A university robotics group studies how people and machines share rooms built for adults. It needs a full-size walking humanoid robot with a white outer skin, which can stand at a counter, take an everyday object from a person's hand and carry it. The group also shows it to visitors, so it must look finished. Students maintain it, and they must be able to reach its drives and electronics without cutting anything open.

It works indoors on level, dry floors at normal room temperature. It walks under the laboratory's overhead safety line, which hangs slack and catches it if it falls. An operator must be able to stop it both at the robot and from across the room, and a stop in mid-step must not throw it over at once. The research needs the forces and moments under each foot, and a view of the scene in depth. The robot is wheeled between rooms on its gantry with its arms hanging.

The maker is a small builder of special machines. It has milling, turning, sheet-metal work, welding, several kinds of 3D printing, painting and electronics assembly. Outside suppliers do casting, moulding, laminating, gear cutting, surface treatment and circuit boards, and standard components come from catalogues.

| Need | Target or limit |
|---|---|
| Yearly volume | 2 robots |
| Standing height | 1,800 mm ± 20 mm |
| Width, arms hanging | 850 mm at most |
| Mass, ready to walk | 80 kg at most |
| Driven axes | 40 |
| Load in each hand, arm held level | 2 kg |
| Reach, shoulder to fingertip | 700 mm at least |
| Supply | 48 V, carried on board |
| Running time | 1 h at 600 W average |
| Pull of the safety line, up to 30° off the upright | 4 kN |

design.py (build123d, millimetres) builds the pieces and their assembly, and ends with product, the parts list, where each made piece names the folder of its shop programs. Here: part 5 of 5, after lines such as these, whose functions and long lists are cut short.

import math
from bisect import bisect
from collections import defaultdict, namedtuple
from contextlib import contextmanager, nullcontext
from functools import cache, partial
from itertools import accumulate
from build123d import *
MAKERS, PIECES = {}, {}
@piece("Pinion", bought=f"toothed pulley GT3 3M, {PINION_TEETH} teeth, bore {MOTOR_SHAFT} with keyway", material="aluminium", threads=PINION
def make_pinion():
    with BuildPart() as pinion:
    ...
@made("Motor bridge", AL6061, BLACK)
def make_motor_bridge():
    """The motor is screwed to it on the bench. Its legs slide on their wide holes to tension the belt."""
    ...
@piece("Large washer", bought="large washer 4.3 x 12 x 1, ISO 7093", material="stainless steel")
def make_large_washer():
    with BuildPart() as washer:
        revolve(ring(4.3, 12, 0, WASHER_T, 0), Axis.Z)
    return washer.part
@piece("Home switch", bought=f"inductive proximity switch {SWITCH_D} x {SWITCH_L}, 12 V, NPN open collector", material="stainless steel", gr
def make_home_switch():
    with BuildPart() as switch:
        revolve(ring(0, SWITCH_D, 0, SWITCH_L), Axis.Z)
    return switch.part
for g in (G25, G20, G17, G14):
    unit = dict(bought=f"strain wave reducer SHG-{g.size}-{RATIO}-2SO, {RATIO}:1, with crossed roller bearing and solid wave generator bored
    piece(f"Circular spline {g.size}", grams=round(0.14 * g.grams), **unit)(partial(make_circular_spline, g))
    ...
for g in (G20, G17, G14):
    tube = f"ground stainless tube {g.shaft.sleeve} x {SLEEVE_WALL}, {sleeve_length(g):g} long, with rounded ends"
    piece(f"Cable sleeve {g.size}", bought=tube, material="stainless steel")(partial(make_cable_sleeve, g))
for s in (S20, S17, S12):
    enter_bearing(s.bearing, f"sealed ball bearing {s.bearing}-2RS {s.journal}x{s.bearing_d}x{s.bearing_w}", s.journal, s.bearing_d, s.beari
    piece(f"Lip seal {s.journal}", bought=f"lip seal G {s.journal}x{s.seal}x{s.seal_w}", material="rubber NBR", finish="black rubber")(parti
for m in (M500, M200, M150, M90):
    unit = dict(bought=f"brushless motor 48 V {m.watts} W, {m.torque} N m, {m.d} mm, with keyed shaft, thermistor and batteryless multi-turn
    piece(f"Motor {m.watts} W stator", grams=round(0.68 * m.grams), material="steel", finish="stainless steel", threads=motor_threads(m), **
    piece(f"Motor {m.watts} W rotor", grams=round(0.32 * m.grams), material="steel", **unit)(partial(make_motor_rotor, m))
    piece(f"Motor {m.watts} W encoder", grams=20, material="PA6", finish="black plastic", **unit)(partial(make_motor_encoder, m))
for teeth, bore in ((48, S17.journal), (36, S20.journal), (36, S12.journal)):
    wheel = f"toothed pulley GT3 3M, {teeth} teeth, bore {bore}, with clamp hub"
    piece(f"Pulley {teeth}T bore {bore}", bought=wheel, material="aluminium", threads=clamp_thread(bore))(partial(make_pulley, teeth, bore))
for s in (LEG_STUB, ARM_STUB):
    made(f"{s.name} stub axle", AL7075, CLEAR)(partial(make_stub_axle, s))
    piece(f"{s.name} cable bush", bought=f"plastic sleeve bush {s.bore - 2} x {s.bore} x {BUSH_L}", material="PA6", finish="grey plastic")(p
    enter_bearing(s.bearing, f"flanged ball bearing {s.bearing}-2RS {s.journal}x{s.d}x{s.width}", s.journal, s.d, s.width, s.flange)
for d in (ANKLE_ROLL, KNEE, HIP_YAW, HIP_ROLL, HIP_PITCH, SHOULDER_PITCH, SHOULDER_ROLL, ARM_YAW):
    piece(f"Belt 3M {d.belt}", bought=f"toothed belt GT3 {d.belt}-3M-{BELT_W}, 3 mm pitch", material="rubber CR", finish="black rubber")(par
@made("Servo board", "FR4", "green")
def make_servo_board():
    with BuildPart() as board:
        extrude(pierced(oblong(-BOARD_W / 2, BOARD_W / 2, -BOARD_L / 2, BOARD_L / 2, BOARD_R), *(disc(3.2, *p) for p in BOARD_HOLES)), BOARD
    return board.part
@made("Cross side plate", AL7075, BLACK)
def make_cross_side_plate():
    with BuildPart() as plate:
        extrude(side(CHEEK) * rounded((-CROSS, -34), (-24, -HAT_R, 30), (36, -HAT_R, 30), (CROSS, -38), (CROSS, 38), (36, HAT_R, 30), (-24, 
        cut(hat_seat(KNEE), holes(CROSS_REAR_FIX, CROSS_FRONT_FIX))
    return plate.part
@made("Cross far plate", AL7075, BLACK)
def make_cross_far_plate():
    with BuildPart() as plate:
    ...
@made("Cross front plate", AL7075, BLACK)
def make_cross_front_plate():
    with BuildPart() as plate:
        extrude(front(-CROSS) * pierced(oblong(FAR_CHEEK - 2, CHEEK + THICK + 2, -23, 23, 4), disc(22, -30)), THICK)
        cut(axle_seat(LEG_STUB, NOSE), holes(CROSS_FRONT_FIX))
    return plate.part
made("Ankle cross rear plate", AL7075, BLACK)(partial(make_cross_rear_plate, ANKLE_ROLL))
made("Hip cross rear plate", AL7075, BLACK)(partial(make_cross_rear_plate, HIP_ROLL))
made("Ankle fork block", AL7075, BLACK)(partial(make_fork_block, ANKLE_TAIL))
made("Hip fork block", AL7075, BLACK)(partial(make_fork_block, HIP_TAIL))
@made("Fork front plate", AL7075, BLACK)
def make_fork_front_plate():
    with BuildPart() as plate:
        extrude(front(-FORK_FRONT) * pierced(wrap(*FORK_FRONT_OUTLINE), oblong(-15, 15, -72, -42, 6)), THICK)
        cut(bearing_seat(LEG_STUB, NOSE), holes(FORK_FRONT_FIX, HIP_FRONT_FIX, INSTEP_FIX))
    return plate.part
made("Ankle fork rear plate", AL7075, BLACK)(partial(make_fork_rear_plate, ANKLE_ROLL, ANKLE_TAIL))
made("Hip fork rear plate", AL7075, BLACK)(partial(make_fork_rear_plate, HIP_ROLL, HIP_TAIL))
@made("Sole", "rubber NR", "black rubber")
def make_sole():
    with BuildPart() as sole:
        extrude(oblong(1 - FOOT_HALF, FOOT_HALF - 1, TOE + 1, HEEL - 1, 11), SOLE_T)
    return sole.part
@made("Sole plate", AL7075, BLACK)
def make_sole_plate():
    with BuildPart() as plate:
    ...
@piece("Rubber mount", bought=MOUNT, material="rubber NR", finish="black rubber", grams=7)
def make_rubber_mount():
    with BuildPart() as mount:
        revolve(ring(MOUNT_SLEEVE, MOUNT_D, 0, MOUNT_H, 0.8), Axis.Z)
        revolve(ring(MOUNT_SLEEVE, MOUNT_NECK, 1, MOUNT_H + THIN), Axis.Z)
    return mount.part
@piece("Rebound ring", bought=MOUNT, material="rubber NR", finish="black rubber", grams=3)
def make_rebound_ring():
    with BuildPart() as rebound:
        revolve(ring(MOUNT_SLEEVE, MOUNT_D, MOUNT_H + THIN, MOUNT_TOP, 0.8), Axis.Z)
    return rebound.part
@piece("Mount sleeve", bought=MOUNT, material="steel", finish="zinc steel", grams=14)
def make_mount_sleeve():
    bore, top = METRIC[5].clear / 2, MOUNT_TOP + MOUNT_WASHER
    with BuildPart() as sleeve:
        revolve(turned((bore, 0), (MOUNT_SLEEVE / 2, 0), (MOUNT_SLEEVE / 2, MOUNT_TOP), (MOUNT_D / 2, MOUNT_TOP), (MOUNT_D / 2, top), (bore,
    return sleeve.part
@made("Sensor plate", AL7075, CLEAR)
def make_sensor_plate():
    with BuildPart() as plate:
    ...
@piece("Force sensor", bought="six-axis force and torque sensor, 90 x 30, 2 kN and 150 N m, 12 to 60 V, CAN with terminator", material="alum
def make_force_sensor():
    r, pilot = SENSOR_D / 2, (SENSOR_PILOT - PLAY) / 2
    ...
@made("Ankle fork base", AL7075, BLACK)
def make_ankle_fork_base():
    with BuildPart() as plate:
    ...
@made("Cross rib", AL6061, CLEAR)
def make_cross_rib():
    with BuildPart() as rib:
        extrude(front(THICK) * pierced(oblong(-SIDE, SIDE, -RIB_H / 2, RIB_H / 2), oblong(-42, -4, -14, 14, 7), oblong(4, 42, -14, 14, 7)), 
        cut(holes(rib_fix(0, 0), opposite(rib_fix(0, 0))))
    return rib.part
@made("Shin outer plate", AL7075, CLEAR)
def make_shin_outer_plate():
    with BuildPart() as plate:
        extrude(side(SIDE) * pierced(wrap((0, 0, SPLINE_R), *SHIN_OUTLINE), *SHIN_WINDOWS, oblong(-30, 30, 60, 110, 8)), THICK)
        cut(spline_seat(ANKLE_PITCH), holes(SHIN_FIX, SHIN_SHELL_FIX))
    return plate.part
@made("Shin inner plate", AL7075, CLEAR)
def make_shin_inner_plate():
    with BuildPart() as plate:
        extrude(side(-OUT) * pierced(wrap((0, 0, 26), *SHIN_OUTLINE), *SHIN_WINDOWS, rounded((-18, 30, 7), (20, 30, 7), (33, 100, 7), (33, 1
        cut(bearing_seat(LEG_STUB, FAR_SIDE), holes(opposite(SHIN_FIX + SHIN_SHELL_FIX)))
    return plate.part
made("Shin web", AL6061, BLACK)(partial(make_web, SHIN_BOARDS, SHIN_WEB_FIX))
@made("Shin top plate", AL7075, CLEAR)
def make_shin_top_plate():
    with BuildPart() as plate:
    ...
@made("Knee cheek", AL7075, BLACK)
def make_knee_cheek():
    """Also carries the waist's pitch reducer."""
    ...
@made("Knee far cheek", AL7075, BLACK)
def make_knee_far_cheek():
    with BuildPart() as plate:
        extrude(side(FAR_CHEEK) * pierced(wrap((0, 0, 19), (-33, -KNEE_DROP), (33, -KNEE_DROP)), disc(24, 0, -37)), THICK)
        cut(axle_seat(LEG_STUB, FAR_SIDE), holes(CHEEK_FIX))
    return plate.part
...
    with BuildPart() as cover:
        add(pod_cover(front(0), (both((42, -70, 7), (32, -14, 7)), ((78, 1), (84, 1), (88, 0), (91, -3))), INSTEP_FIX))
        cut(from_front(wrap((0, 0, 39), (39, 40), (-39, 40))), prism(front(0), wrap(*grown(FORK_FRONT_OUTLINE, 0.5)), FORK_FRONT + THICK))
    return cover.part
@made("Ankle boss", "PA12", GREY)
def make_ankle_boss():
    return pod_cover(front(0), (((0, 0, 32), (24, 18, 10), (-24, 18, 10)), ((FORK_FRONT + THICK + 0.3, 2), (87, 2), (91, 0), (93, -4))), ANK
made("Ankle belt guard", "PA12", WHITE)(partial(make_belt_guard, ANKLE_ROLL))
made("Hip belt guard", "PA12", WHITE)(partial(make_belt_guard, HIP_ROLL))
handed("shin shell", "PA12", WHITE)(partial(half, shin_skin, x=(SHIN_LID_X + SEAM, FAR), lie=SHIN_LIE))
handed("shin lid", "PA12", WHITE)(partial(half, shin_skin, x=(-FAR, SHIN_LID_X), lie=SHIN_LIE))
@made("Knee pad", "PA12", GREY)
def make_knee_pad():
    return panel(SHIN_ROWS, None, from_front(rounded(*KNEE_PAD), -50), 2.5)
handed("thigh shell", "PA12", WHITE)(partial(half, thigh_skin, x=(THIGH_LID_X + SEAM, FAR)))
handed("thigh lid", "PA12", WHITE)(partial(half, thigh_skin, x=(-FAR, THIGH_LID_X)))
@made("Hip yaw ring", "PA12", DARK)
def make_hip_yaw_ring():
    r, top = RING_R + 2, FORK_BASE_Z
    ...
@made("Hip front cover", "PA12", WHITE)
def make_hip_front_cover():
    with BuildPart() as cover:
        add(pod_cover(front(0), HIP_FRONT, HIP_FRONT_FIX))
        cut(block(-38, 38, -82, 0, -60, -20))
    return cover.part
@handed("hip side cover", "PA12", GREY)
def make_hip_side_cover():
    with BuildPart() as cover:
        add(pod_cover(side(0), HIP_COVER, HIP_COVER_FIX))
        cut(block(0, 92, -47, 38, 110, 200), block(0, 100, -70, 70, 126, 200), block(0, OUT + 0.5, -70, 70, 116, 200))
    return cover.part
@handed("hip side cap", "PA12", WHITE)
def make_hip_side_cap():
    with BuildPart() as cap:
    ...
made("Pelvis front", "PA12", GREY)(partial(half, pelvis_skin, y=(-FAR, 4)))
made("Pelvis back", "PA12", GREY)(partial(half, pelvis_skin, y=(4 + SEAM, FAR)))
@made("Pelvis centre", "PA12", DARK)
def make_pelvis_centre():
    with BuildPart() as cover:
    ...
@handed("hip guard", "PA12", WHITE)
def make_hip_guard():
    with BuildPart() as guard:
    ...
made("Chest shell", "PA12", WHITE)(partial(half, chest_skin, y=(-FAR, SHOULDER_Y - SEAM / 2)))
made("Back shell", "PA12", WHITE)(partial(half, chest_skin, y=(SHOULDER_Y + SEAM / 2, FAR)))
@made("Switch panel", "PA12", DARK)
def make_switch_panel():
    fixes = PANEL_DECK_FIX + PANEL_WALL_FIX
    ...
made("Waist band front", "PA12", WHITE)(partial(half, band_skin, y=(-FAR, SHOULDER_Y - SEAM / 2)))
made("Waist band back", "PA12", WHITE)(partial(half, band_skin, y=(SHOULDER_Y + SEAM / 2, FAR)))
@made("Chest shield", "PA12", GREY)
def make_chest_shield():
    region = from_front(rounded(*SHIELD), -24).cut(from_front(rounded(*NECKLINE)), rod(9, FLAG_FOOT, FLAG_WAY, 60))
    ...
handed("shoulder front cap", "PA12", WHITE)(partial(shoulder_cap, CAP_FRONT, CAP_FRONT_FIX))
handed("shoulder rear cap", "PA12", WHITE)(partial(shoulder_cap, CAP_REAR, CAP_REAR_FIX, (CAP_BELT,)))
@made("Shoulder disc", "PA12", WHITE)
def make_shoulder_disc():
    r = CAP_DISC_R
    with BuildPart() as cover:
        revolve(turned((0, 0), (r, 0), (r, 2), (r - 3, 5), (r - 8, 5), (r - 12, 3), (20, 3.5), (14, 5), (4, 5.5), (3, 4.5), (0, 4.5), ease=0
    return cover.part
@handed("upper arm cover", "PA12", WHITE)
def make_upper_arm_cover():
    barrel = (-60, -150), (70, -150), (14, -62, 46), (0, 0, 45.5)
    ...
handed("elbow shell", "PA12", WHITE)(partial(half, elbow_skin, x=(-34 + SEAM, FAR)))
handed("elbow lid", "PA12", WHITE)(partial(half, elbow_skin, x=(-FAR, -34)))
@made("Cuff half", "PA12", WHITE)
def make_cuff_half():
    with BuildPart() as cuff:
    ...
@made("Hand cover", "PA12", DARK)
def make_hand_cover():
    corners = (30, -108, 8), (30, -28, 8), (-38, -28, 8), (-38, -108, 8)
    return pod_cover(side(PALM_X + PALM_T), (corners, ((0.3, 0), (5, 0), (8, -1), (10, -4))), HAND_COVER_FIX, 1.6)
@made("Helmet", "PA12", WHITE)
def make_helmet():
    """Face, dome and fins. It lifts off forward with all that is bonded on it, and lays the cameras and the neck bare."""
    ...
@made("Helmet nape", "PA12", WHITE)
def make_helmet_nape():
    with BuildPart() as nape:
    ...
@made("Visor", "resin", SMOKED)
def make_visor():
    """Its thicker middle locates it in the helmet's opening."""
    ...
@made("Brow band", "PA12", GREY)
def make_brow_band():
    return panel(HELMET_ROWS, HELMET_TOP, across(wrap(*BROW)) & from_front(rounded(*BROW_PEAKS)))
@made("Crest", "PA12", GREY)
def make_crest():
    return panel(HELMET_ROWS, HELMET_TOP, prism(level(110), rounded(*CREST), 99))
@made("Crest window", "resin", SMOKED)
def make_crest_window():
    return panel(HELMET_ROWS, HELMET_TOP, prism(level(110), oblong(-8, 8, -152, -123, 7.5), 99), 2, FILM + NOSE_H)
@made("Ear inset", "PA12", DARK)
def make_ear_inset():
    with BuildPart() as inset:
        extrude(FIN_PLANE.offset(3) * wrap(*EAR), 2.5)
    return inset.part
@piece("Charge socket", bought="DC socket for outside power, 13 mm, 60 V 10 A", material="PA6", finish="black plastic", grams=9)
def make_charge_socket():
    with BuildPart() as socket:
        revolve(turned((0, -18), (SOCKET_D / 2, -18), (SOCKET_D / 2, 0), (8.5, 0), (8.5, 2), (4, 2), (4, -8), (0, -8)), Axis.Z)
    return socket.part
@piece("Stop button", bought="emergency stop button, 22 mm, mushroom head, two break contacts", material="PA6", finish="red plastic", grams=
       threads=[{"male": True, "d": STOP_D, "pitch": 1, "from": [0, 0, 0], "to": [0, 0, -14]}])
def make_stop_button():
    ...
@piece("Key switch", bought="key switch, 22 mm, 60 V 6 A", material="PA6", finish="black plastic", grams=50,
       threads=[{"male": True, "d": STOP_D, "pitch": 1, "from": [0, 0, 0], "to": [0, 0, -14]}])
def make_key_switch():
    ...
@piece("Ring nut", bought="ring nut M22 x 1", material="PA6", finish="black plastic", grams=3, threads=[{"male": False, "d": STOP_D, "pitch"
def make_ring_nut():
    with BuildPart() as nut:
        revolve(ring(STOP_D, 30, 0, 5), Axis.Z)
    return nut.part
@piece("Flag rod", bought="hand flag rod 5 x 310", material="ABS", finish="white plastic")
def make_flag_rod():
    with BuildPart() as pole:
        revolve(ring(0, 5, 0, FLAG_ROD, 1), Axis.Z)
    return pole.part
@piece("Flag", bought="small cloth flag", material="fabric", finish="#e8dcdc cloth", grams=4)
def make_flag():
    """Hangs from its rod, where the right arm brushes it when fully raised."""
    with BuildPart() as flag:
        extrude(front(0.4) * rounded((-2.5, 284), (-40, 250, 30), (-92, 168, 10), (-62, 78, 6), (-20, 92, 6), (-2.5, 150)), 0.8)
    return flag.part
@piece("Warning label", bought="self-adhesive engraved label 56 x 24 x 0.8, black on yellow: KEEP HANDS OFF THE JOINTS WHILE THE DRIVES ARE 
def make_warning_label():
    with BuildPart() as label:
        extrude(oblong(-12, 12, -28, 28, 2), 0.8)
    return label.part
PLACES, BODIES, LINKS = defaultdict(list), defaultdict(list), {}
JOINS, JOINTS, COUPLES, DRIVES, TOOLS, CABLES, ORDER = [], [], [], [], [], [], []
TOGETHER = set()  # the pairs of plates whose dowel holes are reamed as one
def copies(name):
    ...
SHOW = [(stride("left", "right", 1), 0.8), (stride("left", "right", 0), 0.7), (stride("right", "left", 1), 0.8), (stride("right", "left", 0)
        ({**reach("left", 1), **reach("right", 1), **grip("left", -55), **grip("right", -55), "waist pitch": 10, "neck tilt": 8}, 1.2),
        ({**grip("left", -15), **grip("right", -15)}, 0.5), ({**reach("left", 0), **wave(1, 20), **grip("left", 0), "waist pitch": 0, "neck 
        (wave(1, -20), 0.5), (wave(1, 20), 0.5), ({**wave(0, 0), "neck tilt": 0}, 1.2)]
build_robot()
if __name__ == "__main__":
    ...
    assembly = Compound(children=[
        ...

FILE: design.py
        *copies("Knee cheek"),  # Knee cheek
        *copies("Knee far cheek"),  # Knee far cheek
        *copies("Thigh outer plate"),  # Thigh outer plate
        *copies("Thigh inner plate"),  # Thigh inner plate
        *copies("Thigh web"),  # Thigh web
        *copies("Thigh top plate"),  # Thigh top plate
        *copies("Hip fork base"),  # Hip fork base
        *copies("Pelvis outer plate"),  # Pelvis outer plate
        *copies("Pelvis inner plate"),  # Pelvis inner plate
        *copies("Pelvis deck"),  # Pelvis deck
        *copies("Pelvis web"),  # Pelvis web
        *copies("Inertial sensor"),  # Inertial sensor
        *copies("Waist base"),  # Waist base
        *copies("Chest drive plate"),  # Chest drive plate
        *copies("Chest far plate"),  # Chest far plate
        *copies("Chest web"),  # Chest web
        *copies("Battery plate"),  # Battery plate
        *copies("Chest deck"),  # Chest deck
        *copies("Top deck"),  # Top deck
        *copies("Board wall"),  # Board wall
        *copies("Shoulder plate"),  # Shoulder plate
        *copies("Battery"),  # Battery
        *copies("Computer"),  # Computer
        *copies("Fan"),  # Fan
        *copies("Converter"),  # Converter
        *copies("Contactor"),  # Contactor
        *copies("Fuse block"),  # Fuse block
        *copies("Stop receiver"),  # Stop receiver
        *copies("Yoke base"),  # Yoke base
        *copies("Yoke rear plate"),  # Yoke rear plate
        *copies("Yoke front plate"),  # Yoke front plate
        *copies("Shoulder cheek"),  # Shoulder cheek
        *copies("Shoulder far cheek"),  # Shoulder far cheek
        *copies("Arm yaw plate"),  # Arm yaw plate
        *copies("Elbow top plate"),  # Elbow top plate
        *copies("Elbow outer plate"),  # Elbow outer plate
        *copies("Elbow inner plate"),  # Elbow inner plate
        *copies("Elbow cheek"),  # Elbow cheek
        *copies("Elbow far cheek"),  # Elbow far cheek
        *copies("Forearm top plate"),  # Forearm top plate
        *copies("Forearm plate"),  # Forearm plate
        *copies("Bearing F6902 inner ring"),  # Bearing F6902 inner ring
        *copies("Bearing F6902 outer ring"),  # Bearing F6902 outer ring
        *copies("Gearmotor case"),  # Gearmotor case
        *copies("Gearmotor shaft"),  # Gearmotor shaft
        *copies("Spindle block"),  # Spindle block
        *copies("Gearmotor bridge"),  # Gearmotor bridge
        *copies("Spindle"),  # Spindle
        *copies("Spindle collar"),  # Spindle collar
        *copies("Wrist base"),  # Wrist base
        *copies("Wrist front cheek"),  # Wrist front cheek
        *copies("Wrist rear cheek"),  # Wrist rear cheek
        *copies("Wrist web"),  # Wrist web
        *copies("Hand driver"),  # Hand driver
        *copies("Hand front cheek"),  # Hand front cheek
        *copies("Hand rear cheek"),  # Hand rear cheek
        *copies("Palm plate"),  # Palm plate
        *copies("Digit motor case"),  # Digit motor case
        *copies("Digit motor shaft"),  # Digit motor shaft
        *copies("Finger first link"),  # Finger first link
        *copies("Finger middle link"),  # Finger middle link
        *copies("Finger end link"),  # Finger end link
        *copies("Finger pad"),  # Finger pad
        *copies("Thumb pad"),  # Thumb pad
        *copies("Thumb base"),  # Thumb base
        *copies("Thumb cord anchor"),  # Thumb cord anchor
        *copies("Neck base"),  # Neck base
        *copies("Neck upright"),  # Neck upright
        *copies("Head plate"),  # Head plate
        *copies("Head deck"),  # Head deck
        *copies("Camera"),  # Camera
        *copies("Foot cover"),  # Foot cover
        *copies("Foot knob"),  # Foot knob
        *copies("Toe bar"),  # Toe bar
        *copies("Toe cap"),  # Toe cap
        *copies("Instep cover"),  # Instep cover
        *copies("Ankle boss"),  # Ankle boss
        *copies("Ankle belt guard"),  # Ankle belt guard
        *copies("Hip belt guard"),  # Hip belt guard
        *copies("Left shin shell"),  # Left shin shell
        *copies("Right shin shell"),  # Right shin shell
        *copies("Left shin lid"),  # Left shin lid
        *copies("Right shin lid"),  # Right shin lid
        *copies("Knee pad"),  # Knee pad
        *copies("Left thigh shell"),  # Left thigh shell
        *copies("Right thigh shell"),  # Right thigh shell
        *copies("Left thigh lid"),  # Left thigh lid
        *copies("Right thigh lid"),  # Right thigh lid
        *copies("Hip yaw ring"),  # Hip yaw ring
        *copies("Hip front cover"),  # Hip front cover
        *copies("Left hip side cover"),  # Left hip side cover
        *copies("Right hip side cover"),  # Right hip side cover
        *copies("Left hip side cap"),  # Left hip side cap
        *copies("Right hip side cap"),  # Right hip side cap
        *copies("Pelvis front"),  # Pelvis front
        *copies("Pelvis back"),  # Pelvis back
        *copies("Pelvis centre"),  # Pelvis centre
        *copies("Left hip guard"),  # Left hip guard
        *copies("Right hip guard"),  # Right hip guard
        *copies("Chest shell"),  # Chest shell
        *copies("Back shell"),  # Back shell
        *copies("Switch panel"),  # Switch panel
        *copies("Waist band front"),  # Waist band front
        *copies("Waist band back"),  # Waist band back
        *copies("Chest shield"),  # Chest shield
        *copies("Left shoulder front cap"),  # Left shoulder front cap
        *copies("Right shoulder front cap"),  # Right shoulder front cap
        *copies("Left shoulder rear cap"),  # Left shoulder rear cap
        *copies("Right shoulder rear cap"),  # Right shoulder rear cap
        *copies("Shoulder disc"),  # Shoulder disc
        *copies("Left upper arm cover"),  # Left upper arm cover
        *copies("Right upper arm cover"),  # Right upper arm cover
        *copies("Left elbow shell"),  # Left elbow shell
        *copies("Right elbow shell"),  # Right elbow shell
        *copies("Left elbow lid"),  # Left elbow lid
        *copies("Right elbow lid"),  # Right elbow lid
        *copies("Cuff half"),  # Cuff half
        *copies("Hand cover"),  # Hand cover
        *copies("Helmet"),  # Helmet
        *copies("Helmet nape"),  # Helmet nape
        *copies("Visor"),  # Visor
        *copies("Brow band"),  # Brow band
        *copies("Crest"),  # Crest
        *copies("Crest window"),  # Crest window
        *copies("Ear inset"),  # Ear inset
        *copies("Charge socket"),  # Charge socket
        *copies("Stop button"),  # Stop button
        *copies("Key switch"),  # Key switch
        *copies("Ring nut"),  # Ring nut
        *copies("Flag rod"),  # Flag rod
        *copies("Flag"),  # Flag
        *copies("Warning label"),  # Warning label
        *copies("Dowel 4x16"),  # Dowel 4x16
        *copies("Countersunk screw M5x20, thread lock"),  # Countersunk screw M5x20, thread lock
        *copies("Cap screw M3x20, thread lock"),  # Cap screw M3x20, thread lock
        *copies("Cap screw M3x30, thread lock"),  # Cap screw M3x30, thread lock
        *copies("Cap screw M4x35, thread lock"),  # Cap screw M4x35, thread lock
        *copies("Cap screw M3x25, thread lock"),  # Cap screw M3x25, thread lock
        *copies("Cap screw M3x10, thread lock"),  # Cap screw M3x10, thread lock
        *copies("Set screw M3x4, thread lock"),  # Set screw M3x4, thread lock
        *copies("Cap screw M4x40, thread lock"),  # Cap screw M4x40, thread lock
        *copies("Cap screw M5x20, thread lock"),  # Cap screw M5x20, thread lock
        *copies("Cap screw M3x6, thread lock"),  # Cap screw M3x6, thread lock
        *copies("Cap screw M3x12, thread lock"),  # Cap screw M3x12, thread lock
        *copies("Button screw M3x8, thread lock"),  # Button screw M3x8, thread lock
        *copies("Countersunk screw M6x16, thread lock"),  # Countersunk screw M6x16, thread lock
        *copies("Cap screw M5x25, thread lock"),  # Cap screw M5x25, thread lock
        *copies("Button screw M4x8, thread lock"),  # Button screw M4x8, thread lock
        *copies("Cap screw M4x30, thread lock"),  # Cap screw M4x30, thread lock
        *copies("Cap screw M4x16, thread lock"),  # Cap screw M4x16, thread lock
        *copies("Button screw M3x16, thread lock"),  # Button screw M3x16, thread lock
        *copies("Cap screw M4x10, thread lock"),  # Cap screw M4x10, thread lock
        *copies("Countersunk screw M4x16, thread lock"),  # Countersunk screw M4x16, thread lock
        *copies("Cap screw M3x16, thread lock"),  # Cap screw M3x16, thread lock
        *copies("Countersunk screw M3x10, thread lock"),  # Countersunk screw M3x10, thread lock
        *copies("Countersunk screw M4x35, thread lock"),  # Countersunk screw M4x35, thread lock
        *copies("Set screw M4x8, thread lock"),  # Set screw M4x8, thread lock
        *copies("Cap screw M4x12, thread lock"),  # Cap screw M4x12, thread lock
        *copies("Dowel 3x12"),  # Dowel 3x12
        *copies("Dowel 1.5x12"),  # Dowel 1.5x12
        *copies("Dowel 2x16"),  # Dowel 2x16
        *copies("Cap screw M2x8, thread lock"),  # Cap screw M2x8, thread lock
        *copies("Set screw M3x12, thread lock"),  # Set screw M3x12, thread lock
        *copies("Countersunk screw M3x12, thread lock"),  # Countersunk screw M3x12, thread lock
        *copies("Cap screw M5x10, thread lock"),  # Cap screw M5x10, thread lock
        *copies("Button screw M4x25, thread lock"),  # Button screw M4x25, thread lock
        *copies("Button screw M4x12, thread lock"),  # Button screw M4x12, thread lock
    ])
    product = {
        "name": "LOCH humanoid robot",
        "yearly": 2,
        "balances": True,
        "pieces": {name: PIECES[name] for name in PLACES},
        "bodies": BODIES,
        "joins": JOINS,
        "tolerances": {"together": [list(pair) for pair in sorted(TOGETHER)]},
        "joints": JOINTS,
        "couples": COUPLES,
        "drives": DRIVES,
        "tools": TOOLS,
        # Rails. All leave the fuse block, where their grounds meet; nothing in the robot is over 55 V.
        #   48 V, 60 A (10 mm2): battery, main fuse, contactor, and back to the branch fuses: 25 A for each leg, 25 A for neck and waist, 15 A for each arm.
        #     A leg draws 5 A in a walk, and 25 A while it rises from a squat.
        #     Every board passes the bus on by two XT60 plugs (30 A, one contact to a core of 2.5 mm2), and feeds its motor by an MR30 (15 A lasting, 30 A peak).
        #   48 V, 5 A: from behind the main fuse through the key switch to the converter and, by two fuses of 2 A, to the logic cores of the buses, which the stop leaves on.
        #   48 V, 10 A: charge socket to battery, behind the main fuse. With the key off only fuse block and charge socket stay live.
        #   12 V, 12 A: converter to both computers with their fans and cameras, and through radio receiver and stop button to the contactor's coil.
        #   12 V and 3.3 V, 0.2 A in all: made on each servo board for its gate drivers, encoder, home switch and controller.
        # Stop. The button, the hand-held sender or a lost radio link opens the coil's circuit. The second contacts of button and receiver each have a pair of their own
        #   to one of the motion computer's isolated inputs, and hold it closed, so a cut lead is a stop too. The computer halts the arms at once and ends the step, within 0.8 s.
        #   After 2 s the contactor cuts all drives, and each board shorts its windings, so that a loaded joint sinks by about 5 degrees a second.
        #   A board that hears nothing from the computer for 20 ms halts its motor by itself.
        #   No joint has a brake, and without power the robot cannot balance: it walks on a slack tether from the ears of its two shoulder plates.
        # CAN. Five lines of 1 Mbit/s from the motion computer: each leg, each arm, and the trunk. Each runs from board to board and is terminated at both ends.
        #   A leg's line has six boards and a force sensor (the left one the inertial sensor too): 11 frames a cycle, 500 cycles a second at 70 % load.
        # Drivers and inputs
        #   Each of the 28 brushless motors has its own servo board (15 A lasting and 24 A peak, which are the knee's 95 and 160 N m), set to that motor's currents.
        #   One cable carries its phases, thermistor, encoder (12 V and RS-485) and home switch, whose lead joins it at the encoder.
        #   The encoders are absolute over 65536 turns and count without power, so no axis has to search; the 22 home switches show a belt that has jumped.
        #   Pelvis boards: hip pitch. Thigh boards: hip roll, hip yaw, knee. Shin boards: ankle pitch, ankle roll.
        #   Chest boards: waist, neck, shoulder pitch, shoulder roll, arm yaw. Forearm boards: elbow, forearm roll. Cuff board: wrist.
        #   Each hand driver (6 x 12 V, 1 A) feeds six digit motors and reads their potentiometers.
        "cables": CABLES,
        "order": ORDER,
        "show": [{"move": move, "seconds": seconds} for move, seconds in SHOW],
        "spec": {"grams": 80000, "size": [None, None, 1800], "volts": 48, "watts": 600, "run_hours": 1},
    }
